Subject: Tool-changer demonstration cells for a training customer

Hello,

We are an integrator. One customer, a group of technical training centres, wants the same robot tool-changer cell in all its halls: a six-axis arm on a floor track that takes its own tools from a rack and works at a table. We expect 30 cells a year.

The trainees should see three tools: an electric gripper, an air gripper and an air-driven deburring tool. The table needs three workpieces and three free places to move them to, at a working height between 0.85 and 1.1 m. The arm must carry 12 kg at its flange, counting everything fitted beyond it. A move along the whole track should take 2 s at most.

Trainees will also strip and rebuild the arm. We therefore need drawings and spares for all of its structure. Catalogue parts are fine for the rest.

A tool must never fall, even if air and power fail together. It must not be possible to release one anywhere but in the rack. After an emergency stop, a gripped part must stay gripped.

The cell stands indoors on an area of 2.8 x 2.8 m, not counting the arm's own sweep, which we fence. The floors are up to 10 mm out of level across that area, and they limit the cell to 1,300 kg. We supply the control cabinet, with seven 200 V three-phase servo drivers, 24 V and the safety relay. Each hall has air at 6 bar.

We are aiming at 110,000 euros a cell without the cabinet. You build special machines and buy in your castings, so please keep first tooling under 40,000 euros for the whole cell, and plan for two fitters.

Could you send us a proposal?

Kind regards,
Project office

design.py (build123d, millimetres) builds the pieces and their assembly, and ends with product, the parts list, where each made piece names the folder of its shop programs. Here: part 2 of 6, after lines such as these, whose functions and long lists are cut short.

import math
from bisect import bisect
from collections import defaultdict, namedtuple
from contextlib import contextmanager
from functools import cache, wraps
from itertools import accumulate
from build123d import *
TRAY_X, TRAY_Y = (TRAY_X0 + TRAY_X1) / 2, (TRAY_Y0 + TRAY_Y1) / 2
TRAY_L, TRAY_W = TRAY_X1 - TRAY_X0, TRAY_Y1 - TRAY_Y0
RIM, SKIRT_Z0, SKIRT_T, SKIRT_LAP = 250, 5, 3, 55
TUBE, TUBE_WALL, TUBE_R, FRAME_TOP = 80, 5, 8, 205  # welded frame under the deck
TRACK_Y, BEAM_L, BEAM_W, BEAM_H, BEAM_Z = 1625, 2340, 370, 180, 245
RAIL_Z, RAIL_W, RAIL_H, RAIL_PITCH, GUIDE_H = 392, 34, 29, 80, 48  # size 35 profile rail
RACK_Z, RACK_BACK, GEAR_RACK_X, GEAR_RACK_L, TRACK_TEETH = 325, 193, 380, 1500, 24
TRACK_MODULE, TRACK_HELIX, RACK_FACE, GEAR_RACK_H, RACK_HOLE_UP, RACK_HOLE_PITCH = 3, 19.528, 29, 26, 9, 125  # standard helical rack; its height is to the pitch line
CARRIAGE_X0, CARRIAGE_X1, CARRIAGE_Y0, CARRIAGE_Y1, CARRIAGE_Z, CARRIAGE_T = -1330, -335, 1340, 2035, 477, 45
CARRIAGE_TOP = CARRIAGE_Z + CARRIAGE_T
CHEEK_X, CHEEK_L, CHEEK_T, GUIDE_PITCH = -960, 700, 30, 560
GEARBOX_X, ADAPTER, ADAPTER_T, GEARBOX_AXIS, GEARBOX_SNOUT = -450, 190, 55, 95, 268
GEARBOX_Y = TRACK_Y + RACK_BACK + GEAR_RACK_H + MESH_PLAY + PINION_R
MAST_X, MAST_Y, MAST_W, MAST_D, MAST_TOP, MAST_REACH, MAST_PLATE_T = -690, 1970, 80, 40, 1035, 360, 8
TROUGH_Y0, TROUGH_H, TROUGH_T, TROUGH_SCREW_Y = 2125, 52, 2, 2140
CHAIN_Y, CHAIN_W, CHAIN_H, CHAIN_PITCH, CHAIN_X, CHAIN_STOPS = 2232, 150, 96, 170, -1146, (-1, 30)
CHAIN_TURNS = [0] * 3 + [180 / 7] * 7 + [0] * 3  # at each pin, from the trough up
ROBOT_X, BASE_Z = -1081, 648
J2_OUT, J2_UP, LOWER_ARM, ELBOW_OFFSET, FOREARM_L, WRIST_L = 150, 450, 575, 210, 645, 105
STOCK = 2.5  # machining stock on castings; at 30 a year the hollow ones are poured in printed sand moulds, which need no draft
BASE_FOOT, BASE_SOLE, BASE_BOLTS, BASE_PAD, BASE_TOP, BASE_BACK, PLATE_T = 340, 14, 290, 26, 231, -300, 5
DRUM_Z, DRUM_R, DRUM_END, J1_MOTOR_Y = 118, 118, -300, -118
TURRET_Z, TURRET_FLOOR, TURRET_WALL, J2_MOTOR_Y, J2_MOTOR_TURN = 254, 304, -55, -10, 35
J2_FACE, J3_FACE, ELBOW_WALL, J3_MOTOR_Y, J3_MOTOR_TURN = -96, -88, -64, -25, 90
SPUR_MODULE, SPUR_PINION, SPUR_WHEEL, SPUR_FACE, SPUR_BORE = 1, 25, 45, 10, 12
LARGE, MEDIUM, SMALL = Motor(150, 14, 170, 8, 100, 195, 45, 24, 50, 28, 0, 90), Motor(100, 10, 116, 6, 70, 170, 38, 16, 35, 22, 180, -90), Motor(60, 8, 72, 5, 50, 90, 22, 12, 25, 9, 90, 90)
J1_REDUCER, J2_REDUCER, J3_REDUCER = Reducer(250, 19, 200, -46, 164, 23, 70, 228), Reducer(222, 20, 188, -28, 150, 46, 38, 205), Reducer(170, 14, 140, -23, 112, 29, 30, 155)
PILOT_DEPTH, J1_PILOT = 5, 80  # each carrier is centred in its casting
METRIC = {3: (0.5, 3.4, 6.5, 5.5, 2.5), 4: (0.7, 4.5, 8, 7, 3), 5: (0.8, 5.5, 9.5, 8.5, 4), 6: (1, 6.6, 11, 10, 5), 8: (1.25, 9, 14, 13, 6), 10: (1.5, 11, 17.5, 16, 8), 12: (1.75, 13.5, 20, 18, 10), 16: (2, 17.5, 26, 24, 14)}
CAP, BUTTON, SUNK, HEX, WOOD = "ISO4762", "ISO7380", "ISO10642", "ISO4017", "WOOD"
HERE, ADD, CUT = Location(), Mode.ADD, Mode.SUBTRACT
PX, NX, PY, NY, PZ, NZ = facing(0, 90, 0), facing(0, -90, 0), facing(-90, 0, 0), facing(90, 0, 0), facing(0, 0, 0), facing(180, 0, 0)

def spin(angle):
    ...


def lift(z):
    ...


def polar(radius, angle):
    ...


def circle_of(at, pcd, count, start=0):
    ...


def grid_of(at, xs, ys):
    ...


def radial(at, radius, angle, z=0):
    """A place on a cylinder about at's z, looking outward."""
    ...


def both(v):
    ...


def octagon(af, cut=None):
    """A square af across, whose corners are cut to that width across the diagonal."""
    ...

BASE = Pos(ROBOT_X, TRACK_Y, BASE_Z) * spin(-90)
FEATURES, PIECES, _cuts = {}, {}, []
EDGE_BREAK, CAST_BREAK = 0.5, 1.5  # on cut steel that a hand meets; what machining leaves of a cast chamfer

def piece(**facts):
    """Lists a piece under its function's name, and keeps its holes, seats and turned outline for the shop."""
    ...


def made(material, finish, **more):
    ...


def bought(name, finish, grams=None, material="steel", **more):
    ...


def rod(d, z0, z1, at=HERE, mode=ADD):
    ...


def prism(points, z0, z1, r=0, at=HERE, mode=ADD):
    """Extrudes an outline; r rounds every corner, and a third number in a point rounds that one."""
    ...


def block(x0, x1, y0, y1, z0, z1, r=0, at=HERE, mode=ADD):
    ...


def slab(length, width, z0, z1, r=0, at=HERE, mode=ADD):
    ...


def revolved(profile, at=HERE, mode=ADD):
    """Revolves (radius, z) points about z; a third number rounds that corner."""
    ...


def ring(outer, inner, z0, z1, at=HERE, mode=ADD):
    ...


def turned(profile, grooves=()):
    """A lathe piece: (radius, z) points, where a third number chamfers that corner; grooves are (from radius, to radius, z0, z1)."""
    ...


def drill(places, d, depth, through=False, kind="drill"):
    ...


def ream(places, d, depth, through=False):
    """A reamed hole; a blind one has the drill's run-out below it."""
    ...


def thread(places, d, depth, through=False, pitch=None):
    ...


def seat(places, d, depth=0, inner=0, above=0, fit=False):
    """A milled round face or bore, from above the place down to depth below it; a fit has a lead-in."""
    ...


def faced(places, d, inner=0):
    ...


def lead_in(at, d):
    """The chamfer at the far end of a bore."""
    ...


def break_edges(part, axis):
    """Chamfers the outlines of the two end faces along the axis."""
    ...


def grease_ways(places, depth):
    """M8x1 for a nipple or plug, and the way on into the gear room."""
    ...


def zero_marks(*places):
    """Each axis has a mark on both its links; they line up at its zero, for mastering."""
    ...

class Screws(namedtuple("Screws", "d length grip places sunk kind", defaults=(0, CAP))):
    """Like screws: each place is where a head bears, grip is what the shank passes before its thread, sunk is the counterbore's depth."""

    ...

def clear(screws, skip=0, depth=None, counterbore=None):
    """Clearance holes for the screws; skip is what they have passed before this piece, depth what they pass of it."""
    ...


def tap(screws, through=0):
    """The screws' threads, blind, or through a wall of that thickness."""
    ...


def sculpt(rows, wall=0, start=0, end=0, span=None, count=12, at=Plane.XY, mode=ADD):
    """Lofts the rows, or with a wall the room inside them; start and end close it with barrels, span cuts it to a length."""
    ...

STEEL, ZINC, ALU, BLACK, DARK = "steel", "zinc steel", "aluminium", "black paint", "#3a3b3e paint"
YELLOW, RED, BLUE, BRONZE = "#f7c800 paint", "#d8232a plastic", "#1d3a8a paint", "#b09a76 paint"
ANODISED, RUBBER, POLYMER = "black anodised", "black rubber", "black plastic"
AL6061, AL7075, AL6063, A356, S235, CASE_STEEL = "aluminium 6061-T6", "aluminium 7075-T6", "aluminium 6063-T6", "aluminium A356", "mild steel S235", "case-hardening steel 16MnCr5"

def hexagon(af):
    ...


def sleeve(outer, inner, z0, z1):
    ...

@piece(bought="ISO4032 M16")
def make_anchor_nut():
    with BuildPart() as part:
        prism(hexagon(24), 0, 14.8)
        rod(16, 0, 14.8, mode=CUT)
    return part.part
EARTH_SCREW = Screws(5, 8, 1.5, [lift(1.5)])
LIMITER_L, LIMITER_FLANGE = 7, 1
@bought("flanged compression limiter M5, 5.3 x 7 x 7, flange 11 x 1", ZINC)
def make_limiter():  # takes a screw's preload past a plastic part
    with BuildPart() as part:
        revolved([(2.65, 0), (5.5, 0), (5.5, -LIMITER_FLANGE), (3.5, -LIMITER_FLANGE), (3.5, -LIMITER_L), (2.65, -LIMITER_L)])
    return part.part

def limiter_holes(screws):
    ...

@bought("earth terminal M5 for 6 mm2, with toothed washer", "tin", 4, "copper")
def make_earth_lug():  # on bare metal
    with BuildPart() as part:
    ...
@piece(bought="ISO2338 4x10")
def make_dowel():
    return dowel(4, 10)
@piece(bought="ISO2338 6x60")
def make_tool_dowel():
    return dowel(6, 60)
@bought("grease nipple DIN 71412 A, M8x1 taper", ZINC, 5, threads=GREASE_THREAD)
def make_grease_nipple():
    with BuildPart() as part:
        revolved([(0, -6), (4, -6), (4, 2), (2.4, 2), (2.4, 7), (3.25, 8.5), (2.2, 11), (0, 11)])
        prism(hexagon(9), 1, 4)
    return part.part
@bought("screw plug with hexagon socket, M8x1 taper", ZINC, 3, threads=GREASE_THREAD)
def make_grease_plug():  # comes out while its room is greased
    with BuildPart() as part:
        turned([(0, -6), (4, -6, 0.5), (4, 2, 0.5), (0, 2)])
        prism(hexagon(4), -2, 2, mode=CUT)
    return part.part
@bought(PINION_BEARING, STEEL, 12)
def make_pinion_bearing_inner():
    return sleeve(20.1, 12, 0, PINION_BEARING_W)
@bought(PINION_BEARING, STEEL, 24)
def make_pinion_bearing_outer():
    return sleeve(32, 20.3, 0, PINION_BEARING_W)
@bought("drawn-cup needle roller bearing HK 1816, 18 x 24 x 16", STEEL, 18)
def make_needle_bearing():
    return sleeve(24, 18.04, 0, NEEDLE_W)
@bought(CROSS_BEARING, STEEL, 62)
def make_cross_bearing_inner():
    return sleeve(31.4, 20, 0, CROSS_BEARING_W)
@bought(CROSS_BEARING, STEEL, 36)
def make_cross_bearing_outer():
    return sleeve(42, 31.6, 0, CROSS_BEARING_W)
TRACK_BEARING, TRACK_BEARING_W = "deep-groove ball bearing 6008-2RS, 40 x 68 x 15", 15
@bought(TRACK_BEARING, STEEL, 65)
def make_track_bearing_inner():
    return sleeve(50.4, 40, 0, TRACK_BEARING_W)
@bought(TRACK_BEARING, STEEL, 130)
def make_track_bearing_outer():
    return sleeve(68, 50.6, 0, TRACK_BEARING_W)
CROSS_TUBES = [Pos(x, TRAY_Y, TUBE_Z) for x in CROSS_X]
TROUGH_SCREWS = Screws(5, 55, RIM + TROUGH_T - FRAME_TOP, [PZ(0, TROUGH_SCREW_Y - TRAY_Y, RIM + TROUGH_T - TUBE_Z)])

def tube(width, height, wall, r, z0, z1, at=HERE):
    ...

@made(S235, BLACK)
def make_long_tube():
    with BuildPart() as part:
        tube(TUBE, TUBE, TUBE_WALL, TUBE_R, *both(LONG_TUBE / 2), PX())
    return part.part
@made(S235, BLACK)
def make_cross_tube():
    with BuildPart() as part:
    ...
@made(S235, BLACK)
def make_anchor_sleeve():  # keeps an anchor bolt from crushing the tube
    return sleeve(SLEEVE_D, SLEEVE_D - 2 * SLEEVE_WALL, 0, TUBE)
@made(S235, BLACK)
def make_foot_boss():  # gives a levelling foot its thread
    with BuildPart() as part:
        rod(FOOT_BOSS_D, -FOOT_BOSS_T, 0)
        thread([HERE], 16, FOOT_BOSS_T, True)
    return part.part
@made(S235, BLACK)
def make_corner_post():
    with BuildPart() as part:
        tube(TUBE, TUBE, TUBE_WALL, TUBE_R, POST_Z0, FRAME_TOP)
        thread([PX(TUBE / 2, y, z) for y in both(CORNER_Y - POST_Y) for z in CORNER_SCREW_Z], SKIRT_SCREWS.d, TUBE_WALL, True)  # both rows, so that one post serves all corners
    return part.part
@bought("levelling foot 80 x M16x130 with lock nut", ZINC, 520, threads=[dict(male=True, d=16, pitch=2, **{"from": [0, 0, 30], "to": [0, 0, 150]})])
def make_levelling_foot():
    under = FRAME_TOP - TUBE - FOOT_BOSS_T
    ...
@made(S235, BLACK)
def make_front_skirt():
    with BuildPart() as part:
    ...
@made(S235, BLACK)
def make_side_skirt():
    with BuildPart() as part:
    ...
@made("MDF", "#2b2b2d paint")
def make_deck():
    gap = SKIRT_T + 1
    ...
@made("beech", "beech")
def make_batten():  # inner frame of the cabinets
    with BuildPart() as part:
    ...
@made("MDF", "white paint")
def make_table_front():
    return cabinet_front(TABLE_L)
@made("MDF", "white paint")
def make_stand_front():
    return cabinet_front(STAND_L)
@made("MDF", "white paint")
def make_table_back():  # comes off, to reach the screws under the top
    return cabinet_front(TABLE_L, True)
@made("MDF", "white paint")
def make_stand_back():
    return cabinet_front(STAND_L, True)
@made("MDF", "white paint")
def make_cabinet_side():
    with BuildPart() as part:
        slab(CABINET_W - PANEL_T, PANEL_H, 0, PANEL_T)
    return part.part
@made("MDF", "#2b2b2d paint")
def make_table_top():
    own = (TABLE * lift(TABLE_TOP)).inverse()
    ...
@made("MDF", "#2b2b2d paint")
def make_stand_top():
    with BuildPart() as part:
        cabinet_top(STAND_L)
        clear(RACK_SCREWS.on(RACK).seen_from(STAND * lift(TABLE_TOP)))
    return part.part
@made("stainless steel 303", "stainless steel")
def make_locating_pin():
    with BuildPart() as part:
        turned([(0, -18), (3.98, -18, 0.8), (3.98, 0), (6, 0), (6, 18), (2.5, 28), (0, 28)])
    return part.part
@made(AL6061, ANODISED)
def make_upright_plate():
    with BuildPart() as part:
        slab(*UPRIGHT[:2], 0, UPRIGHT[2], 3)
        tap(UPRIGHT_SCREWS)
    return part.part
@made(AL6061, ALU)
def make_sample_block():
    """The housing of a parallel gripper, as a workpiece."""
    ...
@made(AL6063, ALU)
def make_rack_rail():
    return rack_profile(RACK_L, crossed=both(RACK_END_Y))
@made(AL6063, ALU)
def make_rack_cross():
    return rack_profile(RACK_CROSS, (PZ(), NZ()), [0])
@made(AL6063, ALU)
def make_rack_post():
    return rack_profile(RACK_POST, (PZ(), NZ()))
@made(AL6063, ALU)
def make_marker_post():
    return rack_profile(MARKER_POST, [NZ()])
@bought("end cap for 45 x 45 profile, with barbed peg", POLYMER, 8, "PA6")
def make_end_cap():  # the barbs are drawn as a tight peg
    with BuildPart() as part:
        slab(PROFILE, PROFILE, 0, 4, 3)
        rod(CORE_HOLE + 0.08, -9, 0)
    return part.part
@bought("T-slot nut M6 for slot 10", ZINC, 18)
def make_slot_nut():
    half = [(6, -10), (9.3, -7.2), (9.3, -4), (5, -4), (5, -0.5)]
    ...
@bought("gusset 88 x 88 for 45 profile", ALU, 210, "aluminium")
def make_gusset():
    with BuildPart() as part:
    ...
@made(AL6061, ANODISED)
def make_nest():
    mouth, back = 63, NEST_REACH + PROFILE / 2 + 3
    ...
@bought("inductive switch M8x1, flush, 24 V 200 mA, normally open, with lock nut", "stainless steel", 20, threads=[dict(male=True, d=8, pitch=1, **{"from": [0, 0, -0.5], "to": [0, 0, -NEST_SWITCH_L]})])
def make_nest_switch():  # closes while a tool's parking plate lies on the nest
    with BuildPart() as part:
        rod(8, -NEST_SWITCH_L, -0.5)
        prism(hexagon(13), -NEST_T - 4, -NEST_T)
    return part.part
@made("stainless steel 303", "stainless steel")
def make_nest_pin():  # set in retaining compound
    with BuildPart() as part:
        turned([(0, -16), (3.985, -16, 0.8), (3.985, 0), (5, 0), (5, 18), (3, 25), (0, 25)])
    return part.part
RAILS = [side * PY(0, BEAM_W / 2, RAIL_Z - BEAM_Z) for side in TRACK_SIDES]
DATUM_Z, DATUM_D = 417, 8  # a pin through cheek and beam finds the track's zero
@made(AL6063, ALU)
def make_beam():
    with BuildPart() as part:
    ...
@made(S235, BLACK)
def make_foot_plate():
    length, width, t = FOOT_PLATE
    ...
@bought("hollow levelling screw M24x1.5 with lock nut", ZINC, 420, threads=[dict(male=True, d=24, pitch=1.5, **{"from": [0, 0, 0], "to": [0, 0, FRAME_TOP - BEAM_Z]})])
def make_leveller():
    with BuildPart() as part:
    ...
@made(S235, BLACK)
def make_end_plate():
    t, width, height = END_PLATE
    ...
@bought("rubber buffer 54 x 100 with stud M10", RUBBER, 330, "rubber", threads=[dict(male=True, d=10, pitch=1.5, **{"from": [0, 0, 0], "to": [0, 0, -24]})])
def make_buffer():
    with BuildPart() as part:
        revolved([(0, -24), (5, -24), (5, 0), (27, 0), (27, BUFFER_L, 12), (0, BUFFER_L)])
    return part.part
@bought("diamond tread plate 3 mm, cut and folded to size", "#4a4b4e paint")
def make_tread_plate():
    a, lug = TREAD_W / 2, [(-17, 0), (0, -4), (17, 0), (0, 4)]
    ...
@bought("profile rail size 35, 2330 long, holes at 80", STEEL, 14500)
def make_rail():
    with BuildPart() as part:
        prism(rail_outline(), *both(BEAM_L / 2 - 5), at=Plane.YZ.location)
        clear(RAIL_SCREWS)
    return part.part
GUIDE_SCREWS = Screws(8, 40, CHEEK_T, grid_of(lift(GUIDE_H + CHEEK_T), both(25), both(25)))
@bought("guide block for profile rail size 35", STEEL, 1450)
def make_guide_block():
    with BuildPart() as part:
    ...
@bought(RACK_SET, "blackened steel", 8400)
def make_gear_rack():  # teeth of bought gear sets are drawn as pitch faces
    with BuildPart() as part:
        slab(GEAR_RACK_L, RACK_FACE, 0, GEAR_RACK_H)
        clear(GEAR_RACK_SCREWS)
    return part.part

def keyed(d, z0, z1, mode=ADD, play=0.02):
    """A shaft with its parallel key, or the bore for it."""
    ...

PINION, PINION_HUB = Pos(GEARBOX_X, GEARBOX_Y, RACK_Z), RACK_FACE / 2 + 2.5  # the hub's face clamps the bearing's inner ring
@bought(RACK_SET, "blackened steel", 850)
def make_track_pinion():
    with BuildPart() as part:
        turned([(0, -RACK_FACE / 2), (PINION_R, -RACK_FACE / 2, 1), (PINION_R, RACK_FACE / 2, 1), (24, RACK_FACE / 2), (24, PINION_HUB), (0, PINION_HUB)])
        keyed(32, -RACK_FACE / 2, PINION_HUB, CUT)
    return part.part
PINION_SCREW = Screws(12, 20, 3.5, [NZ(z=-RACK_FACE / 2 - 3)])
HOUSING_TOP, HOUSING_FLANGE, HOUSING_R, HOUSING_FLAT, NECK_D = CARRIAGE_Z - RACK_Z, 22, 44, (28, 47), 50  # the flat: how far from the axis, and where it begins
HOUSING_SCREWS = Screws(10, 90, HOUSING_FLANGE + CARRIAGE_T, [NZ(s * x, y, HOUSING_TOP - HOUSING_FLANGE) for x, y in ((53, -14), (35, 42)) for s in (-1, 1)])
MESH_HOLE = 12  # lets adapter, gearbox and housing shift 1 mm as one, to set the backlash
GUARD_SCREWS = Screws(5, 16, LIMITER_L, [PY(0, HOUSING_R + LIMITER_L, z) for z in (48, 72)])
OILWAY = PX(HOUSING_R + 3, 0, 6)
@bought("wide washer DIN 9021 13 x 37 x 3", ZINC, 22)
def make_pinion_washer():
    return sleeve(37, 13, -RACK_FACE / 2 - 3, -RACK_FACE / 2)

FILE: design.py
@made(AL6061, ALU)
def make_pinion_housing():  # carries the output shaft's bearing just above the pinion, and is centred on the gearbox's neck
    low, shoulder, under = PINION_HUB - 1, PINION_HUB + TRACK_BEARING_W, HOUSING_TOP - HOUSING_FLANGE
    with BuildPart() as part:
        turned([(33.995, low, 0.5), (HOUSING_R, low, 1), (HOUSING_R, under), (68, under, 1), (68, HOUSING_TOP, 1), (NECK_D / 2 + 0.01, HOUSING_TOP, 1),
                (NECK_D / 2 + 0.01, shoulder + 2), (31, shoulder + 2), (31, shoulder), (33.995, shoulder)])
        block(-70, 70, -70, -HOUSING_FLAT[0], HOUSING_FLAT[1], HOUSING_TOP, mode=CUT)  # passes rail and tread plates
        clear(HOUSING_SCREWS, depth=HOUSING_FLANGE)
        tap(GUARD_SCREWS)
    return part.part


@made("PA12", POLYMER)
def make_pinion_guard():  # open only toward the rack
    top, floor, r = 84, -38, HOUSING_R + 0.2
    with BuildPart() as part:
        prism([(-r - 3, -31), (r + 3, -31), (r + 3, r + 3, r + 2.9), (-r - 3, r + 3, r + 2.9)], floor, top)
        block(-10, 10, 0, HOUSING_R + LIMITER_L - LIMITER_FLANGE, 36, top, 3)
        prism([(-r, -40), (r, -40), (r, r, r - 0.1), (-r, r, r - 0.1)], floor + 3, top, mode=CUT)
        rod(5, -4, 1, OILWAY, CUT)
        limiter_holes(GUARD_SCREWS)
    return part.part


CHEEKS = [Pos(CHEEK_X, TRACK_Y, BEAM_Z) * rail for rail in RAILS]
GUIDES = grid_of(HERE, both(GUIDE_PITCH / 2), [0])
CHEEK_SCREWS = Screws(10, 50, CARRIAGE_T - 12, [NY(x, RAIL_Z - CARRIAGE_TOP + 12, GUIDE_H + CHEEK_T / 2) for x in (-300, -100, 100, 300)], 12)
BASE_SCREWS = Screws(16, 180, BASE_PAD + BASE_Z - CARRIAGE_TOP, grid_of(lift(BASE_PAD), both(BASE_BOLTS / 2), both(BASE_BOLTS / 2)))
GEARBOX = Pos(GEARBOX_X, GEARBOX_Y, CARRIAGE_TOP + ADAPTER_T)
ADAPTER_SCREWS = Screws(10, 75, ADAPTER_T, grid_of(HERE, both(ADAPTER / 2 - 13), both(ADAPTER / 2 - 13)))
GEARBOX_SCREWS = Screws(10, 30, 14, grid_of(lift(14), both(78), both(50)))
TRACK_MOTOR = PY(0, -GEARBOX_SNOUT, GEARBOX_AXIS)
MAST = Pos(MAST_X, MAST_Y, CARRIAGE_TOP)
MAST_SCREWS = Screws(8, 25, MAST_PLATE_T, grid_of(lift(MAST_PLATE_T), both(65), both(40)))
LUBRICATOR, CARRIAGE_EARTH = NZ(CARRIAGE_X1 - 24, 1945, CARRIAGE_Z), Pos(ROBOT_X + 76, 2000, CARRIAGE_TOP) * spin(180)


@made(AL6061, ANODISED)
def make_carriage():
    with BuildPart() as part:
        block(CARRIAGE_X0, CARRIAGE_X1, CARRIAGE_Y0, CARRIAGE_Y1, CARRIAGE_Z, CARRIAGE_TOP, 4)
        seat(GEARBOX * lift(-ADAPTER_T), 60, CARRIAGE_T)
        clear(CHEEK_SCREWS.on(*CHEEKS))
        tap(BASE_SCREWS.on(BASE), CARRIAGE_T)
        tap(ADAPTER_SCREWS.on(GEARBOX))
        tap(MAST_SCREWS.on(MAST))
        drill([at * lift(-HOUSING_FLANGE) for at in HOUSING_SCREWS.on(PINION).places], MESH_HOLE, CARRIAGE_T, True)
        tap(EARTH_SCREW.on(CARRIAGE_EARTH))
        thread([LUBRICATOR], 10, 16)
    return part.part


@made(AL6061, ALU)
def make_cheek():
    with BuildPart() as part:
        block(*both(CHEEK_L / 2), RAIL_Z - CARRIAGE_Z, 40, GUIDE_H, GUIDE_H + CHEEK_T)
        clear(GUIDE_SCREWS.on(*GUIDES))
        tap(CHEEK_SCREWS)
        ream([Pos(0, RAIL_Z - DATUM_Z, GUIDE_H + CHEEK_T)], DATUM_D, CHEEK_T, True)
    return part.part


@made(AL6061, ANODISED)
def make_riser():
    height = BASE_Z - CARRIAGE_TOP
    with BuildPart() as part:
        slab(BASE_FOOT, 50, -height, 0)
        drill(grid_of(HERE, both(BASE_BOLTS / 2), [0]), METRIC[16][1], height, True)
    return part.part


@made(AL7075, "nickel")
def make_gearbox_adapter():
    with BuildPart() as part:
        slab(ADAPTER, ADAPTER, -ADAPTER_T, 0, 6)
        seat(HERE, 80, ADAPTER_T, fit=True)
        drill(ADAPTER_SCREWS.places, MESH_HOLE, ADAPTER_T, True)
        tap(GEARBOX_SCREWS)
        tap(HOUSING_SCREWS.on(PINION).seen_from(GEARBOX))
    return part.part


def motor_screws(motor, length):
    return Screws(motor.screw, length, motor.flange, circle_of(NZ(z=-motor.flange), motor.pcd, 4, 45))


MOTOR_SCREWS = {LARGE: motor_screws(LARGE, 25), MEDIUM: motor_screws(MEDIUM, 20), SMALL: motor_screws(SMALL, 16)}
TRACK_GEARBOX = "right-angle hypoid gearbox 10:1, 220 Nm, with clamping hub, and extended output shaft for an outboard bearing"
GEARBOX_NECK, GEARBOX_PINION = -ADAPTER_T - CARRIAGE_T - 25, RACK_Z - CARRIAGE_TOP - ADAPTER_T


@bought(TRACK_GEARBOX, BLUE, 11000, "aluminium")
def make_gearbox_case():
    snout = NY(z=GEARBOX_AXIS)
    with BuildPart() as part:
        slab(180, 132, 0, 14, 12)
        revolved([(0, GEARBOX_NECK), (NECK_D / 2 - 0.01, GEARBOX_NECK), (NECK_D / 2 - 0.01, -12), (39.98, -12), (39.98, 2), (60, 2), (60, 70, 90), (80, 125, 60), (80, 172), (83, 172), (83, 182), (60, 190), (0, 192)])
        revolved([(0, 0), (48, 0), (52, 70), (70, 130, 40), (70, 165), (74, 165), (74, 175), (70, 175), (70, GEARBOX_SNOUT - 30), (0, GEARBOX_SNOUT - 30)], snout)
        rod(10, 180, 191, circle_of(HERE, 146, 8, 10))
        rod(40.1, GEARBOX_NECK, 170, mode=CUT)
        rod(112, 60, 150, mode=CUT)
        rod(50, 0, GEARBOX_SNOUT, snout, CUT)
        clear(GEARBOX_SCREWS)
    return part.part


@bought(TRACK_GEARBOX, ALU, 1800, "aluminium")
def make_gearbox_flange():
    with BuildPart() as part:
        slab(156, 156, 0, 30, 8)
        rod(LARGE.pilot, 0, 5, mode=CUT)
        rod(50, 0, 30, mode=CUT)
        tap(MOTOR_SCREWS[LARGE])
    return part.part


@bought(TRACK_GEARBOX, STEEL, 4200)
def make_gearbox_output():
    journal = GEARBOX_PINION + PINION_HUB
    with BuildPart() as part:
        rod(39.99, journal + 0.5, 169.9)
        rod(46, journal + TRACK_BEARING_W, journal + TRACK_BEARING_W + 8)
        revolved([(0, 112), (55, 112), (55, 128), (30, 140), (0, 140)])
        keyed(32, GEARBOX_PINION - RACK_FACE / 2 + 0.5, journal - 6)
        rod(32, journal - 6, journal + 0.5)
        tap(PINION_SCREW.on(PINION).seen_from(GEARBOX))
    return part.part


@bought(TRACK_GEARBOX, STEEL, 1300)
def make_gearbox_input():
    with BuildPart() as part:
        revolved([(0, 8), (24.95, 8), (24.95, 70), (16, 80), (16, GEARBOX_SNOUT - 28), (0, GEARBOX_SNOUT - 28)])
        keyed(LARGE.shaft, 8, LARGE.nose + 1, CUT)
    return part.part


@bought("automatic lubricator 30 ml with M10 stud", "#b9ae9c paint", 140, "aluminium", threads=[dict(male=True, d=10, pitch=1.5, **{"from": [0, 0, 0], "to": [0, 0, -12]})])
def make_lubricator():
    with BuildPart() as part:
        revolved([(0, -12), (5, -12), (5, 0), (18, 0), (18, 52, 3), (0, 52)])
        rod(12, 0, 44, PX(z=30))
    return part.part


# Chain bracket: a mitred tube angle with foot, gusset and shelf, MIG welded
MAST_H, MAST_TUBE = MAST_TOP - CARRIAGE_TOP, (MAST_W, MAST_D, 3, 5)


def chain_pins(turns=CHAIN_TURNS):
    pins, headings = [Vector(CHAIN_X, CHAIN_Y, RIM + TROUGH_T + CHAIN_H / 2)], list(accumulate(turns))
    for heading in headings:
        back, up = polar(CHAIN_PITCH, heading)
        pins.append(pins[-1] + Vector(-back, 0, up))
    return [Pos(*pin) * Rot(0, 180 + heading, 0) for pin, heading in zip(pins, headings + [180])]


CHAIN_PINS, CHAIN_LINKS = chain_pins(), [f"chain link {k + 1}" for k in range(len(CHAIN_TURNS))]
CHAIN_START = CHAIN_PINS[0] * Pos(-CHAIN_PITCH, 0)
SHELF_TOP = CHAIN_PINS[-1].position.Z - CHAIN_H / 2 - 2
SHELF_T, SHELF_WINDOW_X = 6, CHAIN_PINS[-1].position.X + 132
CHAIN_END_SCREWS = Screws(6, 12, 6, grid_of(lift(6 - CHAIN_H / 2 - 2), [60], both(45)))
CHAIN_START_SCREWS = Screws(6, 16, 6 + TROUGH_T, grid_of(NZ(z=CHAIN_H / 2 - 6), [100], both(45)))
JUNCTION_SCREWS, JUNCTION_FACE, JUNCTION_BACK = CHAIN_START_SCREWS.on(Pos(-180, 0)), 40, -66
DUMP_VALVE_SCREWS, DUMP_VALVE_FACE = CHAIN_START_SCREWS.on(Pos(-260, 0)), -175


@made(S235, ZINC)
def make_mast():
    with BuildPart() as part:
        tube(*MAST_TUBE, MAST_PLATE_T, MAST_H)
        split(bisect_by=Plane((0, 0, MAST_H - MAST_D / 2), z_dir=(0, -1, -1)))
    return part.part


@made(S235, ZINC)
def make_mast_arm():
    with BuildPart() as part:
        tube(*MAST_TUBE, -MAST_D / 2, MAST_REACH, PY())
        split(bisect_by=Plane((0, 0, 0), z_dir=(0, 1, 1)))
        chamfer(part.edges().group_by(Axis.Y)[-1], EDGE_BREAK)
    return part.part


@made(S235, ZINC)
def make_mast_foot():
    with BuildPart() as part:
        slab(160, 110, 0, MAST_PLATE_T, 8)
        clear(MAST_SCREWS)
        drill([lift(MAST_PLATE_T)], 12, MAST_PLATE_T, True)  # drain
    return part.part


@made(S235, ZINC)
def make_mast_gusset():
    with BuildPart() as part:
        prism([(8, 0), (70, 0), (70, -8), (8, -70), (0, -70), (0, -8)], 0, SHELF_T)
    return part.part


@made(S235, ZINC)
def make_chain_shelf():
    with BuildPart() as part:
        block(CHAIN_PINS[-1].position.X + 40, MAST_X + MAST_W / 2 + 14, CHAIN_Y - 98, CHAIN_Y + 98, SHELF_TOP - SHELF_T, SHELF_TOP, 8)
        slab(90, 150, SHELF_TOP - SHELF_T, SHELF_TOP, 20, Pos(SHELF_WINDOW_X, CHAIN_Y), CUT)  # the cables drop through here
        tap(CHAIN_END_SCREWS.on(CHAIN_PINS[-1]), SHELF_T)
    return part.part


CHAIN = "energy chain 150 x 96, pitch 170, bend radius 330"
STOP_PEG, STOP_R = 10, 33


def chain_link(fork=True, tongue=True):
    """Its fork stands round the pins of the link before it; its tongue carries the next pins. Pegs in the fork's slots stop it at straight and at the bend radius"""
    r, outer, mid, inner = CHAIN_H / 2, CHAIN_W / 2, CHAIN_W / 2 - 7, CHAIN_W / 2 - 14
    for side, way in ((PY(), -1), (NY(), 1)):
        block(0 if fork else CHAIN_PITCH - 90, CHAIN_PITCH if tongue else 80, -r, r, inner, outer, at=side)
        if fork:
            rod(CHAIN_H + 8, inner, mid, side, CUT)
            rod(CHAIN_H, mid, outer, side)
            rod(30.4, mid, outer, side, CUT)
            with BuildSketch() as slot:
                with BuildLine(mode=Mode.PRIVATE):
                    arc = CenterArc((0, 0), STOP_R, 180 + way * CHAIN_STOPS[0], way * (CHAIN_STOPS[1] - CHAIN_STOPS[0]))
                SlotArc(arc, STOP_PEG + 0.4)
            add(Solid.extrude(lift(mid) * slot.face(), (0, 0, 4.5)).moved(side), mode=CUT)
        if tongue:
            pin = side * Pos(CHAIN_PITCH, 0)
            rod(CHAIN_H + 8, mid - 0.3, outer, pin, CUT)
            rod(CHAIN_H, inner, mid - 0.3, pin)
            rod(30, inner, outer, pin)
            rod(STOP_PEG, inner, mid + 4, pin * Pos(-STOP_R, 0))


@bought(CHAIN, "#2a2a2c plastic", 620, "PA6-GF30")
def make_chain_link():
    with BuildPart() as part:
        chain_link()
        for z in (-CHAIN_H / 2, CHAIN_H / 2 - 8):
            slab(44, CHAIN_W - 20, z, z + 8, at=Pos(CHAIN_PITCH / 2, 0))
    return part.part


@bought(CHAIN, "#2a2a2c plastic", 380, "PA6-GF30")
def make_chain_start():
    with BuildPart() as part:
        chain_link(fork=False)
        slab(36, CHAIN_W - 20, CHAIN_H / 2 - 6, CHAIN_H / 2, at=Pos(100, 0))
        clear(CHAIN_START_SCREWS, depth=6)
    return part.part


@bought(CHAIN, "#2a2a2c plastic", 380, "PA6-GF30")
def make_chain_end():
    with BuildPart() as part:
        chain_link(tongue=False)
        slab(36, CHAIN_W - 20, -CHAIN_H / 2 - 2, 4 - CHAIN_H / 2, at=Pos(62, 0))
        clear(CHAIN_END_SCREWS)
    return part.part


@bought("junction box with cable glands: power supply 200 V 3 phases and signals from the controller", "#8c9094 paint", 900, "aluminium")
def make_junction_box():
    floor = CHAIN_H / 2
    with BuildPart() as part:
        block(JUNCTION_BACK, JUNCTION_FACE, -70, 70, floor - 80, floor, 8)
        block(-92, -60, -60, 60, floor - 6, floor, 4)
        clear(JUNCTION_SCREWS, depth=6)
    return part.part


@bought("safety dump valve, two channels, 24 V 2 x 2 W, 6 bar, with soft start and silencer", "#303134 paint", 1100, "aluminium")
def make_dump_valve():  # vents all air behind it unless both its coils have current
    floor = CHAIN_H / 2
    with BuildPart() as part:
        block(DUMP_VALVE_FACE - 90, DUMP_VALVE_FACE, -40, 40, floor - 70, floor, 4)
        block(DUMP_VALVE_FACE - 6, DUMP_VALVE_FACE + 27, -60, 60, floor - 6, floor, 4)
        rod(26, 0, 60, NX(DUMP_VALVE_FACE - 90, 18, floor - 30))
        rod(16, 0, 18, NX(DUMP_VALVE_FACE - 90, -18, floor - 45))  # the shop's air comes in here
        clear(DUMP_VALVE_SCREWS, depth=6)
    return part.part


@piece(bought="ISO4032 M6")
def make_chain_nut():
    with BuildPart() as part:
        prism(hexagon(10), 0, 5.2)
        rod(6, 0, 5.2, mode=CUT)
    return part.part


TROUGH_W = 214
TROUGH = Pos(TRAY_X, TROUGH_Y0 + TROUGH_W / 2, RIM)


@made("galvanised steel DX51D", ZINC)
def make_trough():
    with BuildPart() as part:
        slab(TRAY_L, TROUGH_W, 0, TROUGH_H, at=TROUGH)
        slab(TRAY_L, TROUGH_W - 2 * TROUGH_T, TROUGH_T, TROUGH_H, at=TROUGH, mode=CUT)
        break_edges(part, Axis.X)
        clear(TROUGH_SCREWS.on(*CROSS_TUBES), depth=TROUGH_T)
        clear(CHAIN_START_SCREWS.on(CHAIN_START), 6)
        clear(JUNCTION_SCREWS.on(CHAIN_START), 6)
        clear(DUMP_VALVE_SCREWS.on(CHAIN_START), 6)
    return part.part


@made(AL6061, ALU)
def make_trough_spacer():
    height = RIM - FRAME_TOP
    with BuildPart() as part:
        turned([(2.75, 0), (10, 0, 0.5), (10, height, 0.5), (2.75, height)])
    return part.part


# ---------------------------------------------------------------- servomotors and reducers
SHAFT_SCREWS = {motor: Screws(d, length, 8, [lift(motor.nose + 8)]) for motor, d, length in ((LARGE, 8, 20), (MEDIUM, 5, 16))}  # draw a keyed gear onto the shaft's end


def motor_rooms(motor):
    """Along the shaft, from the flange back: the rotor's end, the brake's two faces."""
    return -0.62 * motor.length, -0.66 * motor.length, -0.9 * motor.length


def power_socket(motor):
    return NY(0, -motor.af / 2, -0.8 * motor.length)


def power_plug(motor):
    """Where the cable leaves the angled plug."""
    return power_socket(motor) * spin(motor.plug_turn) * PY(z=0.68 * motor.plug) * lift(2.2 * motor.plug)


def encoder_socket(motor):
    return NY(0, -0.48 * motor.af, -motor.length - 0.62 * motor.cap)


def encoder_plug(motor):
    return encoder_socket(motor) * spin(motor.lead_turn) * PY(0, 0.08 * motor.af, 0.04 * motor.af + 3)


def motor_stator(motor):
    (rotor_end, brake_front, _), plug = motor_rooms(motor), motor.plug
    with BuildPart() as part:
        prism(octagon(motor.af, motor.pcd + 2.2 * motor.screw), -motor.flange, 0)
        prism(octagon(motor.af), -motor.length, -motor.flange)
        rod(motor.pilot - 0.04, 0, 3)
        rod(plug + 2, -1, 0.8 * plug, power_socket(motor))
        revolved([(0, -2.75 * plug), (plug / 2, -2.75 * plug), (plug / 2, -0.6 * plug), (0.35 * plug, 0), (0, 0)], power_plug(motor))  # keyed power and brake plug
        rod(0.5 * motor.af + 1, rotor_end - 1, -motor.flange - 4, mode=CUT)
        rod(0.7 * motor.af, -motor.length, brake_front, mode=CUT)
        rod(motor.shaft + 0.1, -motor.length, 3, mode=CUT)
        clear(MOTOR_SCREWS[motor])
    return part.part


def motor_rotor(motor):
    with BuildPart() as part:
        rod(motor.shaft, -motor.length - 6, motor.nose)
        rod(0.5 * motor.af, motor_rooms(motor)[0], -motor.flange - 5)
        keyed(motor.shaft, motor.nose - max(motor.nose - 18, SPUR_FACE), motor.nose)
        if motor in SHAFT_SCREWS:
            tap(SHAFT_SCREWS[motor])
    return part.part


def motor_brake(motor):
    return sleeve(0.7 * motor.af, motor.shaft + 0.4, *motor_rooms(motor)[:0:-1])


def motor_encoder(motor):
    with BuildPart() as part:
        rod(0.76 * motor.af, -motor.length - 3, -motor.length)
        rod(0.55 * motor.af, -motor.length - motor.cap + 5, -motor.length)
        rod(motor.shaft + 0.4, -motor.length - 7, -motor.length, mode=CUT)
    return part.part


def motor_cap(motor):
    back, rim = -motor.length, 0.3 * motor.cap
    with BuildPart() as part:
        prism(octagon(motor.af + 2), back - rim, back)
        prism(octagon(0.74 * motor.af), back - motor.cap, back - rim, 0.08 * motor.af)
        block(*both(0.2 * motor.af), -0.48 * motor.af, 0, back - motor.cap + 2, back - rim, 2)
        rod(0.16 * motor.af, 0, 0.04 * motor.af + 6, encoder_socket(motor))  # encoder plug
        rod(0.07 * motor.af, back - rim, back - rim + 2, circle_of(HERE, 0.88 * motor.af, 4, 45), CUT)
        rod(0.76 * motor.af, back - 3, back, mode=CUT)
        rod(0.55 * motor.af + 1, back - motor.cap + 3, back, mode=CUT)
    return part.part


def family(prefix, name, parts, sizes):
    """The parts of a bought unit in one size: (part, function, finish, grams) each."""
    def one(part, make, finish, grams):
        def sized():
            return make(sizes)
        sized.__name__ = f"make_{prefix}_{part}"
        return bought(name, finish, grams)(sized)
    return [one(*part) for part in parts]


def servomotor(prefix, rating, motor, grams):
    parts = [("stator", motor_stator, "#1e1e20 paint", 0.6), ("rotor", motor_rotor, STEEL, 0.22), ("brake", motor_brake, ZINC, 0.13), ("encoder", motor_encoder, "#1f6b3a plastic", 0.03), ("cap", motor_cap, RED, 0.02)]
    return family(prefix, f"AC servomotor 200 V {rating} with shaft seal, 24 V brake and absolute encoder", [(*p[:3], round(p[3] * grams)) for p in parts], motor)


make_large_stator, make_large_rotor, make_large_brake, make_large_encoder, make_large_cap = LARGE_MOTOR = servomotor("large", "2 kW 10 Nm 5000 rpm", LARGE, 9500)
make_medium_stator, make_medium_rotor, make_medium_brake, make_medium_encoder, make_medium_cap = MEDIUM_MOTOR = servomotor("medium", "1 kW 4 Nm 5000 rpm", MEDIUM, 4500)
make_small_stator, make_small_rotor, make_small_brake, make_small_encoder, make_small_cap = SMALL_MOTOR = servomotor("small", "400 W 1.3 Nm 6000 rpm", SMALL, 1600)

CASE_SCREWS = {J1_REDUCER: Screws(8, 25, 10, circle_of(lift(10), J1_REDUCER.pcd, 12, 15), 9), J2_REDUCER: Screws(8, 35, 20, circle_of(lift(20), J2_REDUCER.pcd, 16)),
               J3_REDUCER: Screws(6, 25, 14, circle_of(lift(14), J3_REDUCER.pcd, 12))}
# Tightened to 30 kN (M10) and 18 kN (M8), which the T6 castings bear at 330 MPa or less; friction alone then holds 1,800, 3,300 and 1,500 N m
CARRIER_SCREWS = {J1_REDUCER: Screws(10, 35, 20, [Pos(*polar(68, a), J1_REDUCER.face + 20) for a in (20, 85, 140, 200, 250, 282)], TURRET_FLOOR - TURRET_Z - 20),
                  J2_REDUCER: Screws(10, 50, 27, circle_of(lift(J2_REDUCER.face + 27), 124, 12, 15 - J2_MOTOR_TURN), J2_MOTOR_Y - J2_FACE - J2_REDUCER.face - 27),
                  J3_REDUCER: Screws(8, 40, 21, circle_of(lift(J3_REDUCER.face + 21), 92, 12), J3_MOTOR_Y - J3_FACE - J3_REDUCER.face - 21)}
CARRIER_DOWELS = {size: (spin(angle) * Pos(r, 0, size.face), d, depth) for size, r, angle, d, depth in ((J1_REDUCER, 68, 170, 10, 10), (J2_REDUCER, 62, 90 - J2_MOTOR_TURN, 8, 10), (J3_REDUCER, 46, 255, 6, 8))}
PIN_PRESS, PIN_PLAY, PIN_LAND, PIN_FLANK = 0.02, 0.04, 0.2, 30  # of a diamond pin; the land's width is in diameters, and lets its hole lie 0.1 nearer or further
PIN_COLLAR, PIN_SUNK, SMALL_PIN = 1, 1.2, (4, 4)  # its collar is this thick and wide, and lies in a counterbore under the other piece's face; diameter and length beside a 4 mm dowel
MAIN_BEARING_W = 10


def diamond_pin(d, length):
    """Clocks a piece that a pilot or round dowel centres: the shank is pressed into the casting, and the head is relieved along x, which points at that centre"""
    head, shank, slope = (d - PIN_PLAY) / 2, (d + PIN_PRESS) / 2, math.tan(math.radians(PIN_FLANK))
    collar, tip = d / 2 + PIN_COLLAR, -PIN_COLLAR - length
    apex = PIN_LAND * d / 2 + slope * math.sqrt(head ** 2 - (PIN_LAND * d / 2) ** 2)
    with BuildPart() as part:
        turned([(0, tip), (head, tip, d / 10), (head, -PIN_COLLAR), (collar, -PIN_COLLAR), (collar, 0), (shank, 0), (shank, length, d / 10), (0, length)])
        prism([(apex, 0), (apex - slope * shank, -shank), (d, -shank), (d, shank), (apex - slope * shank, shank)], tip, -PIN_COLLAR, at=[HERE, spin(180)], mode=CUT)
    return part.part


def pin_seat(at, d, length):
    drill([at], d + 2 * PIN_COLLAR + 0.5, PIN_SUNK, kind="counterbore")
    ream([at], d, length + 1.5)


def dowel_seats(places):
    """For a round dowel and a diamond pin."""
    ream(places[:1], 4, 5)
    pin_seat(places[1], *SMALL_PIN)


@bought("diamond locating pin with collar 12 x 1, hardened, shank 10 p6 x 10, head 9.96 x 10", STEEL)
def make_j1_dowel():
    return diamond_pin(*CARRIER_DOWELS[J1_REDUCER][1:])


@bought("diamond locating pin with collar 10 x 1, hardened, shank 8 p6 x 10, head 7.96 x 10", STEEL)
def make_j2_dowel():
    return diamond_pin(*CARRIER_DOWELS[J2_REDUCER][1:])


@bought("diamond locating pin with collar 8 x 1, hardened, shank 6 p6 x 8, head 5.96 x 8", STEEL)
def make_j3_dowel():
    return diamond_pin(*CARRIER_DOWELS[J3_REDUCER][1:])


@bought("diamond locating pin with collar 6 x 1, hardened, shank 4 p6 x 4, head 3.96 x 4", STEEL)
def make_diamond_dowel():
    return diamond_pin(*SMALL_PIN)


def carrier_joint(size, at, counterbore=None):
    """In the casting that a carrier is screwed to: its screws, and the seat of the diamond pin that clocks it."""
    place, d, depth = CARRIER_DOWELS[size]
    clear(CARRIER_SCREWS[size].on(at), counterbore=counterbore)
    pin_seat(at * place * NZ(), d, depth)


def main_bearing_seats(size):
    return size.back + 3, size.thick - 6 - MAIN_BEARING_W


def reducer_case(size):
    with BuildPart() as part:
        revolved([(size.carrier / 2 + 0.5, size.back), (size.body / 2 - 0.52, size.back), (size.body / 2 - 0.02, size.back + 0.5), (size.body / 2 - 0.02, 0), (size.flange / 2, 0), (size.flange / 2, size.thick), (size.carrier / 2 + 0.5, size.thick)])
        for z in main_bearing_seats(size):
            rod(size.carrier + 16, z, z + MAIN_BEARING_W, mode=CUT)
        rod(size.carrier + 12, size.thick - 4, size.thick, mode=CUT)
        if size is J2_REDUCER:  # end wall that carries the input gear's tail
            ring(size.carrier + 2, size.bore, size.back, size.back + 2.5)
        clear(CASE_SCREWS[size])
    return part.part


def reducer_carrier(size):  # with the cranks and cycloid discs that it carries
    with BuildPart() as part:
        turned([(size.bore / 2, size.back + 3), (size.carrier / 2 - 0.01, size.back + 3), (size.carrier / 2 - 0.01, size.face, 0.5), (size.bore / 2, size.face)])
        if size is J1_REDUCER:  # groove that keeps the centre gear
            rod(76.1, 4.95, 10.05, mode=CUT)
            seat(lift(size.face), J1_PILOT, PILOT_DEPTH + 0.5, fit=True)
        place, d, depth = CARRIER_DOWELS[size]
        ream([place], d, depth)
        tap(CARRIER_SCREWS[size])
    return part.part


def reducer_bearing(size):
    return sleeve(size.carrier + 16, size.carrier + 0.06, 0, MAIN_BEARING_W)


def reducer_seal(size):
    return sleeve(size.carrier + 12, size.carrier + 0.02, size.thick - 4, size.thick)


def shaft_screw(motor, gear_end):
    """The screw in a gear that ends so far from the motor's flange."""
    return SHAFT_SCREWS[motor]._replace(sunk=gear_end - motor.nose - SHAFT_SCREWS[motor].grip)


def reducer_input(size):
    with BuildPart() as part:
        if size is J1_REDUCER:  # hollow centre gear with the bevel wheel at its foot
            low = DRUM_Z + 21 - BASE_TOP
            revolved([(30, 10), (38, 10), (38, 5), (34.95, 5), (34.95, size.back), (40, size.back), (40, low + 18), (78, low + 18), (78, low + 4), (50, low), (30, low)])
        else:
            motor, flange = (LARGE, J2_MOTOR_Y - J2_FACE) if size is J2_REDUCER else (MEDIUM, J3_MOTOR_Y - J3_FACE)
            rod(size.bore - 0.1, size.back, flange - 20)
            keyed(motor.shaft, flange - motor.nose, flange, CUT)
            clear(shaft_screw(motor, flange - size.back).on(NZ(z=flange)))
    return part.part


def cycloidal(prefix, rating, size, grams):
    parts = [("case", reducer_case, "blackened steel", 0.4), ("carrier", reducer_carrier, STEEL, 0.5), ("input gear", reducer_input, STEEL, 0.055), ("main bearing", reducer_bearing, "chrome", 0.02), ("lip seal", reducer_seal, RUBBER, 0.005)]
    return family(prefix, f"cycloidal reducer with output seal, {rating}", [(*p[:3], round(p[3] * grams)) for p in parts], size)

make_j1_case, make_j1_carrier, make_j1_input_gear, make_j1_main_bearing, make_j1_lip_seal = J1_PARTS = cycloidal("j1", "490 Nm 35:1, hollow, with spiral bevel input 3:1", J1_REDUCER, 14500)
make_j2_case, make_j2_carrier, make_j2_input_gear, make_j2_main_bearing, make_j2_lip_seal = J2_PARTS = cycloidal("j2", "1000 Nm 121:1", J2_REDUCER, 13900)
make_j3_case, make_j3_carrier, make_j3_input_gear, make_j3_main_bearing, make_j3_lip_seal = J3_PARTS = cycloidal("j3", "410 Nm 126:1", J3_REDUCER, 6300)


J1_PINION_END = 68


@bought(PIECES["J1 case"]["bought"], STEEL, 500)
def make_j1_bevel_pinion():
    with BuildPart() as part:
        revolved([(0, 18), (24, 18), (24, 40), (20, J1_PINION_END), (0, J1_PINION_END)])
        keyed(LARGE.shaft, 18, LARGE.nose, CUT)
        clear(shaft_screw(LARGE, J1_PINION_END))
    return part.part


# ---------------------------------------------------------------- base
J1_SEAT, J1_MOTOR, DRUM = lift(BASE_TOP), PY(0, J1_MOTOR_Y, DRUM_Z) * spin(-90), NY(0, DRUM_END, DRUM_Z)
DRUM_SCREWS = Screws(6, 25, 12, circle_of(lift(12), 2 * DRUM_R + 2, 6), 22)
PANEL = NX(BASE_BACK, 0, 72) * spin(90)  # x across, y down
PANEL_SCREWS = Screws(5, 12, PLATE_T, grid_of(lift(PLATE_T), both(92), both(46)))
J1_ROOM_R, J1_ROOM_FLOOR, J1_ROOM_WALL, J1_SEAL_SEAT = 97, 128, 6, 26  # the bevel pair's grease room is cast into the base
PIPE_SEAT, PIPE_TOP = lift(J1_ROOM_FLOOR + 4), TURRET_Z - PILOT_DEPTH - 1
J1_GREASE = [radial(HERE, 138, angle, z) for angle, z in ((0, 140), (50, 166))]
HARNESS_CLAMP = Pos(-190, 0, 46)
HARNESS_SCREW = Screws(6, 16, 7, [NZ(HARNESS_CLAMP.position.X, 0, 2)], kind=SUNK)
PIPE_WAYS = dict(harness=(0, -13, 18), power=(13, 7, 12), encoder=(16, -6, 4), tool=(-1, 14, 12), air=(-14, 4, 10))  # through axis 1: x, y, diameter
FIXTURE_HOLES = grid_of(lift(BASE_SOLE), both(154), both(110))  # the casting is screwed down by these


@cache
def base_casting():
    drum = NY(z=DRUM_Z)
    with BuildPart() as part:
        slab(BASE_FOOT, BASE_FOOT, -STOCK, BASE_SOLE, 28)
        rod(46, BASE_SOLE, BASE_PAD + STOCK, grid_of(HERE, both(BASE_BOLTS / 2), both(BASE_BOLTS / 2)))
        sole, *_, pads = part.edges().group_by(Axis.Z)
        chamfer(sole + pads, STOCK + CAST_BREAK)
        revolved([(0, 0), (135, 0), (135, 180, 6), (145, 190), (145, BASE_TOP + STOCK, 3), (0, BASE_TOP + STOCK)])
        revolved([(0, 60), (DRUM_R - 1, 60), (DRUM_R - 1, -DRUM_END + STOCK), (0, -DRUM_END + STOCK)], drum)
        rod(20, -DRUM_END - 30, -DRUM_END + STOCK, circle_of(drum, 2 * DRUM_R + 2, 6))
        prism([(-100, 2), (BASE_BACK - STOCK, 2), (BASE_BACK - STOCK, 130), (-270, 130, 30), (-140, 205), (-100, 205)], -102, 102, at=NY())
        revolved([(0, 7), (129, 7, 5), (129, 183, 8), (112, 205, 5), (97, 205), (97, BASE_TOP + 5), (0, BASE_TOP + 5)], mode=CUT)
        prism([(-60, 9), (-284, 9), (-284, 124), (-268, 124), (-138, 198), (-60, 198)], -96, 96, at=NY(), mode=CUT)
        slab(170, 80, -20, 5, 8, PANEL, CUT)
        rod(2 * DRUM_R - 10, -J1_MOTOR_Y - 12, 140, drum)  # motor wall
        rod(2 * DRUM_R - 15, -J1_MOTOR_Y - 1, -DRUM_END + 5, drum, CUT)
        rod(182, -J1_MOTOR_Y - 2, -J1_MOTOR_Y + STOCK, drum)
        under, inside = J1_ROOM_FLOOR - J1_ROOM_WALL, J1_ROOM_R + J1_ROOM_WALL
        revolved([(0, under - 8), (38, under - 8), (46, under), (inside, under, 11), (inside, 210), (0, 210)])
        rod(76, 40, -J1_MOTOR_Y - 2, drum)  # trough for the pinion
        rod(18, -38, 0, J1_GREASE)
        revolved([(0, J1_ROOM_FLOOR + 4 + STOCK), (36, J1_ROOM_FLOOR + 4 + STOCK), (40, J1_ROOM_FLOOR), (J1_ROOM_R, J1_ROOM_FLOOR, 5), (J1_ROOM_R, 215), (0, 215)], mode=CUT)
        rod(56, 46, 140, drum, CUT)
        revolved([(0, 100), (30, 100), (30, under - 8), (25, under - 3), (25, 140), (0, 140)], mode=CUT)
        rod(26, 70, 140, drum * Pos(-91, 0), CUT)  # way for the motor's leads
        rod(16, -20, -5, FIXTURE_HOLES, CUT)
    return part.part


@made(A356, DARK)
def make_base():
    with BuildPart() as part:
        add(base_casting())
        faced(NZ(), 490)
        seat(J1_SEAT, 296, inner=186, above=6)
        seat(J1_SEAT, J1_REDUCER.body, 48, inner=180, fit=True)
        faced(BASE_SCREWS.places, 48)
        faced(DRUM, 2 * DRUM_R + 26, 210)
        faced(J1_MOTOR * NZ(), 185, 46)
        seat(J1_MOTOR * NZ(), LARGE.pilot, 4, fit=True)
        seat(J1_MOTOR * NZ(z=4), 62, J1_SEAL_SEAT - 4, fit=True)
        faced(PANEL, 260)
        faced(PIPE_SEAT, 74)
        seat(PIPE_SEAT, 56, 12, fit=True)
        grease_ways(J1_GREASE, 138 - J1_ROOM_R + 0.5)
        zero_marks(PX(145, 0, BASE_TOP - 8))
        drill(FIXTURE_HOLES, 6.6, 5, True)
        clear(BASE_SCREWS, depth=BASE_PAD)
        clear(HARNESS_SCREW)
        tap(CASE_SCREWS[J1_REDUCER].on(J1_SEAT))
        tap(MOTOR_SCREWS[LARGE].on(J1_MOTOR), 12)
        tap(DRUM_SCREWS.on(DRUM))
        tap(PANEL_SCREWS.on(PANEL))
    return part.part


DRUM_COVER = [(0, 68), (88, 68, 14), (107, 42, 10), (130.3, 18, 6), (131, -STOCK)]
DRUM_HOLLOW = [(109, -STOCK), (108, 25, 10), (85, 62, 8), (0, 62)]


@cache
def drum_cover_casting():
    with BuildPart() as part:
        revolved(DRUM_COVER + DRUM_HOLLOW)
        with BuildPart(mode=Mode.PRIVATE) as ribs:
            with BuildSketch(Plane.XY.offset(12)):
                with PolarLocations(100, 6, 30):
                    Rectangle(80, 14)
            extrude(amount=70, taper=3)
            revolved([(85, 66), (91, 66), (111, 44), (128, 20), (128, 16), (112, 16), (111, 27)], mode=Mode.INTERSECT)
        add(ribs.part)
    return part.part


@made(A356, DARK)
def make_drum_cover():
    with BuildPart() as part:
        add(drum_cover_casting())
        faced(NZ(), 266, 206)
        seat(DRUM_SCREWS.places, 14, above=DRUM_SCREWS.sunk + 6)
        clear(DRUM_SCREWS._replace(sunk=0))
    return part.part


@made(AL6061, "grey anodised")
def make_cable_pipe():  # inner wall of the grease room, hard anodised for the seal at its top
    top = PIPE_TOP - PIPE_SEAT.position.Z
    with BuildPart() as part:
        turned([(25, -11, 1), (28.03, -11, 0.8), (28.03, 0), (28.5, 0), (28.5, top - 12), (27.5, top - 11), (27.5, top, 0.8), (25, top, 1)])
    return part.part


@bought("lip seal 48 x 62 x 8 FKM", RUBBER, 18, "rubber FKM")
def make_j1_pinion_seal():
    return sleeve(62.2, 47.4, 0, 8)


@bought("lip seal 55 x 70 x 6 NBR", RUBBER, 16, "rubber NBR")
def make_j1_pipe_seal():
    return sleeve(70.2, 54.4, 0, 6)


@bought("rubber-lined cable clamp 48 with M6 boss", ZINC, 70)
def make_harness_clamp():  # holds the harness where its twist begins
    with BuildPart() as part:
        rod(14, HARNESS_SCREW.mouths()[0].position.Z - HARNESS_CLAMP.position.Z, -24)
        rod(54, -10, 10, PX())
        rod(48, -10, 10, PX(), CUT)
        tap(HARNESS_SCREW.seen_from(HARNESS_CLAMP))
    return part.part


@bought("split guide bush for a 66 mm hole, bore 50, NBR with PTFE lining", RUBBER, 35, "rubber NBR")
def make_harness_seal():  # the lines turn freely in it, so that each twists over 0.7 m or more: 250 degrees a metre
    with BuildPart() as part:
        revolved([(25, TURRET_Z + 8, 3), (34, TURRET_Z + 8, 2), (34, TURRET_Z + 24), (25, TURRET_Z + 24, 3)])
    return part.part


CONNECTORS = [Pos(x, 0) for x in (-58, -14)]
CONNECTOR_SCREWS = Screws(3, 8, 4, grid_of(lift(4), [0], both(35)))
BATTERY_BOX, AIR_INLET, BASE_EARTH = Pos(46, -10), Pos(46, 30), Pos(76, 28)
BATTERY_SCREWS = Screws(3, 8, 4, grid_of(lift(4), both(32), [0]))


@made(S235, BLACK)
def make_connector_plate():
    with BuildPart() as part:
        slab(200, 108, -PLATE_T, 0, 6)
        slab(22, 54, -PLATE_T, 0, 2, CONNECTORS, CUT)
        slab(50, 40, -PLATE_T, 0, 2, BATTERY_BOX, CUT)
        clear(PANEL_SCREWS.on(lift(-PLATE_T)))
        tap(CONNECTOR_SCREWS.on(*CONNECTORS), PLATE_T)
        tap(BATTERY_SCREWS.on(BATTERY_BOX), PLATE_T)
        tap(EARTH_SCREW.on(BASE_EARTH), PLATE_T)
        thread([AIR_INLET], 16, PLATE_T, True, 1)
    return part.part


@bought("push-in bulkhead union M16x1 for 10 mm tube", "nickel", 35, "brass", threads=[dict(male=True, d=16, pitch=1, **{"from": [0, 0, 0], "to": [0, 0, -22]})])
def make_air_inlet():
    with BuildPart() as part:
        rod(16, -22, 20)
        prism(hexagon(19), 0, 6)
        rod(8, -22, 20, mode=CUT)
    return part.part


@bought("heavy-duty modular connector 600 V, contacts to 40 A, with earthed hood and gland", "#8c9094 paint", 260, "aluminium")
def make_base_connector():
    with BuildPart() as part:
        slab(34, 80, 0, 4, 3)
        slab(32, 60, 4, 62, 5)
        slab(21, 53, -16, 0, 3)
        rod(24, 62, 80)
        clear(CONNECTOR_SCREWS)
    return part.part


@bought("battery box with four 1.5 V AA cells, 6 V, lid outside", POLYMER, 150, "ABS")
def make_battery_box():
    with BuildPart() as part:
        slab(72, 46, 0, 4, 3)
        slab(49, 39, -58, 10, 3)
        clear(BATTERY_SCREWS)
    return part.part


# ---------------------------------------------------------------- turret
J2_SEAT, J2_MOTOR = PY(J2_OUT, J2_FACE, J2_UP), NY(J2_OUT, J2_MOTOR_Y, J2_UP) * spin(J2_MOTOR_TURN)
EYE_BOLT, TURRET_PAD_R = Pos(-40, 112, 326), 120
J2_GREASE = [radial(J2_SEAT, TURRET_PAD_R, angle - J2_MOTOR_TURN, 64) for angle in (210, 300)]  # between the carrier's screws
J2_MARK = -45
SIGN, SIGN_T = NY(14, -53, 494), 2
SIGN_SCREWS = Screws(5, 10, SIGN_T, grid_of(lift(SIGN_T), [0], both(14)), kind=BUTTON)
TURRET_ROWS = [(284, 34, 268, -62, 100, 6), (330, 33, 268, -60, 82, 6), (390, 33, 268, -58, 44, 6), (452, 33, 267, -58, 16, 6), (567, 33, 267, -58, 8, 6)]


@cache
def turret_casting():
    with BuildPart() as part:
        sculpt(TURRET_ROWS, end=115, count=20, at=Plane((0, 0, 0), x_dir=(0, 0, 1), z_dir=(0, 1, 0)))
        rod(170, TURRET_WALL - STOCK, J2_MOTOR_Y, PY(J2_OUT, 0, J2_UP))
        prism([(-50, 290), (104, 290), (104, 450, 30), (40, 525, 40), (-20, 552, 30), (-50, 520)], 32, 46, at=Plane.YZ.location)  # rear cheek
        prism([(40, 290), (40, 500), (-95, 330, 20), (-95, 290)], 39, 51, at=NY())  # rib
        prism([(40, -78), (270, -78), (270, 70, 50), (150, 112, 80), (40, 112)], 282, 328, 6)
        block(236, 272, -79, -50, 296, 366, 5)  # pad for an optional limit stop
        block(-12, 24, -22, 22, -14, STOCK, 6, SIGN)
        prism([(47, TURRET_FLOOR), (130, TURRET_FLOOR), (253, 324), (253, 600), (47, 600)], -140, -8, at=NY(), mode=CUT)
        prism([(110, 280), (280, 314), (280, 270), (110, 270)], -140, 140, at=NY(), mode=CUT)
        rod(204, J2_MOTOR_Y + STOCK, 20, PY(J2_OUT, 0, J2_UP), CUT)
        rod(LARGE.pilot - 2 * STOCK, -70, 0, PY(J2_OUT, 0, J2_UP), CUT)
        rod(16, -12, 0, [*J2_GREASE, radial(J2_SEAT, TURRET_PAD_R, J2_MARK, 54)])
        revolved([(33, TURRET_Z - PILOT_DEPTH), (43, TURRET_Z - PILOT_DEPTH), (43, TURRET_Z - STOCK), (114, TURRET_Z - STOCK), (114, 272), (119, 282), (119, TURRET_FLOOR - 1, 4), (33, TURRET_FLOOR - 1)])
        rod(40, 280, 326 + STOCK, Pos(EYE_BOLT.position.X, EYE_BOLT.position.Y))
        rod(66, 240, 330, mode=CUT)
        with BuildPart(mode=Mode.PRIVATE) as hollow:
            revolved([(46, 245), (104, 245), (104, 290, 6), (46, 290, 6)])
            block(56, 250, -44, -6, 270, 332, 10)
            rod(36, -40, 40, CARRIER_SCREWS[J1_REDUCER].on(J1_SEAT).places, CUT)
            block(-24, 12, -12, 12, -20, 60, 11, J1_SEAT * CARRIER_DOWELS[J1_REDUCER][0], CUT)
        add(hollow.part, mode=CUT)
        revolved([(84, 6), (84, -5, 4), (102, -5, 4), (102, 6)], NY(J2_OUT, TURRET_WALL, J2_UP), CUT)
        rod(44, 20, 60, PX(0, 72, 345), CUT)  # ways for the motor's leads and the arm's harness
        rod(40, 30, 60, NY(0, 0, 346), CUT)
    return part.part


def pilots(wall, size, motor_at, motor):
    """The seats of a reducer's carrier and of its motor, bored in one set-up from the carrier's side."""
    floor = wall * lift(-PILOT_DEPTH)
    seat(wall, size.carrier, PILOT_DEPTH, fit=True)
    seat(floor, motor.pilot, (floor.position - motor_at.position).length + STOCK + 0.5, fit=True)
    lead_in(motor_at * NZ(), motor.pilot)


@made(A356, YELLOW)
def make_turret():
    with BuildPart() as part:
        add(turret_casting())
        wall = NY(J2_OUT, TURRET_WALL, J2_UP)
        seat(NZ(z=TURRET_Z), 232, inner=J1_PILOT - 0.04, above=PILOT_DEPTH + 1)
        seat(wall, 228, inner=86, above=12)
        pilots(wall, J2_REDUCER, J2_MOTOR, LARGE)
        faced(J2_MOTOR * NZ(), 202, 86)
        faced(EYE_BOLT, 44)
        faced(SIGN * Pos(-3, 0), 62)
        tap(SIGN_SCREWS.on(SIGN))
        carrier_joint(J1_REDUCER, J1_SEAT, 20)
        carrier_joint(J2_REDUCER, J2_SEAT)
        grease_ways(J2_GREASE, TURRET_PAD_R - LARGE.pilot / 2 + 0.5)
        zero_marks(PX(114, 0, TURRET_Z + 7), radial(J2_SEAT, TURRET_PAD_R, J2_MARK, 54))
        thread([PX(269, -3, 356)], 6, 9)  # for a cable tie
        tap(MOTOR_SCREWS[LARGE].on(J2_MOTOR))
        thread([EYE_BOLT], 12, 24)
    return part.part


@bought("eye bolt M12 DIN 580", ZINC, 180, threads=[dict(male=True, d=12, pitch=1.75, **{"from": [0, 0, 0], "to": [0, 0, -20]})])
def make_eye_bolt():
    with BuildPart() as part:
        revolved([(0, -20), (6, -20), (6, 0), (15, 0), (15, 4), (8, 11), (0, 11)])
        with Locations(NY(z=28)):
            Torus(21, 6)
    return part.part


# ---------------------------------------------------------------- lower arm
ARM_LOFT = Plane((0, 0, 0), x_dir=(0, 0, 1), z_dir=(0, -1, 0))
ARM_J2, ARM_J3 = PY(y=J2_FACE), PY(0, J3_FACE, LOWER_ARM)
ARM_CLAMP = NX(-96, -140, 215) * spin(90)
CLAMP_SCREWS = Screws(6, 50, 39, grid_of(lift(39), both(31), [0]), 7)
HARNESS_CLIPS = [NY(-16, -193, z) for z in (250, 380)]
CLIP_SCREW = Screws(6, 12, 3, [Pos(22, 0, 3)])
ARM_LUGS = [PY(-52, -114, z) for z in (335, 412)]  # for the user's hoses
ARM_HUBS = (ARM_J2, J2_REDUCER), (ARM_J3, J3_REDUCER)
CORE_COVER_T, CORE_LEDGE, CORE_LEDGE_T = 3, 7, 5  # a cover on a ledge shuts the core opening behind each reducer, and keeps its grease out of the hollow arm


def ledge_depth(size):
    return 1 - size.back + CORE_COVER_T
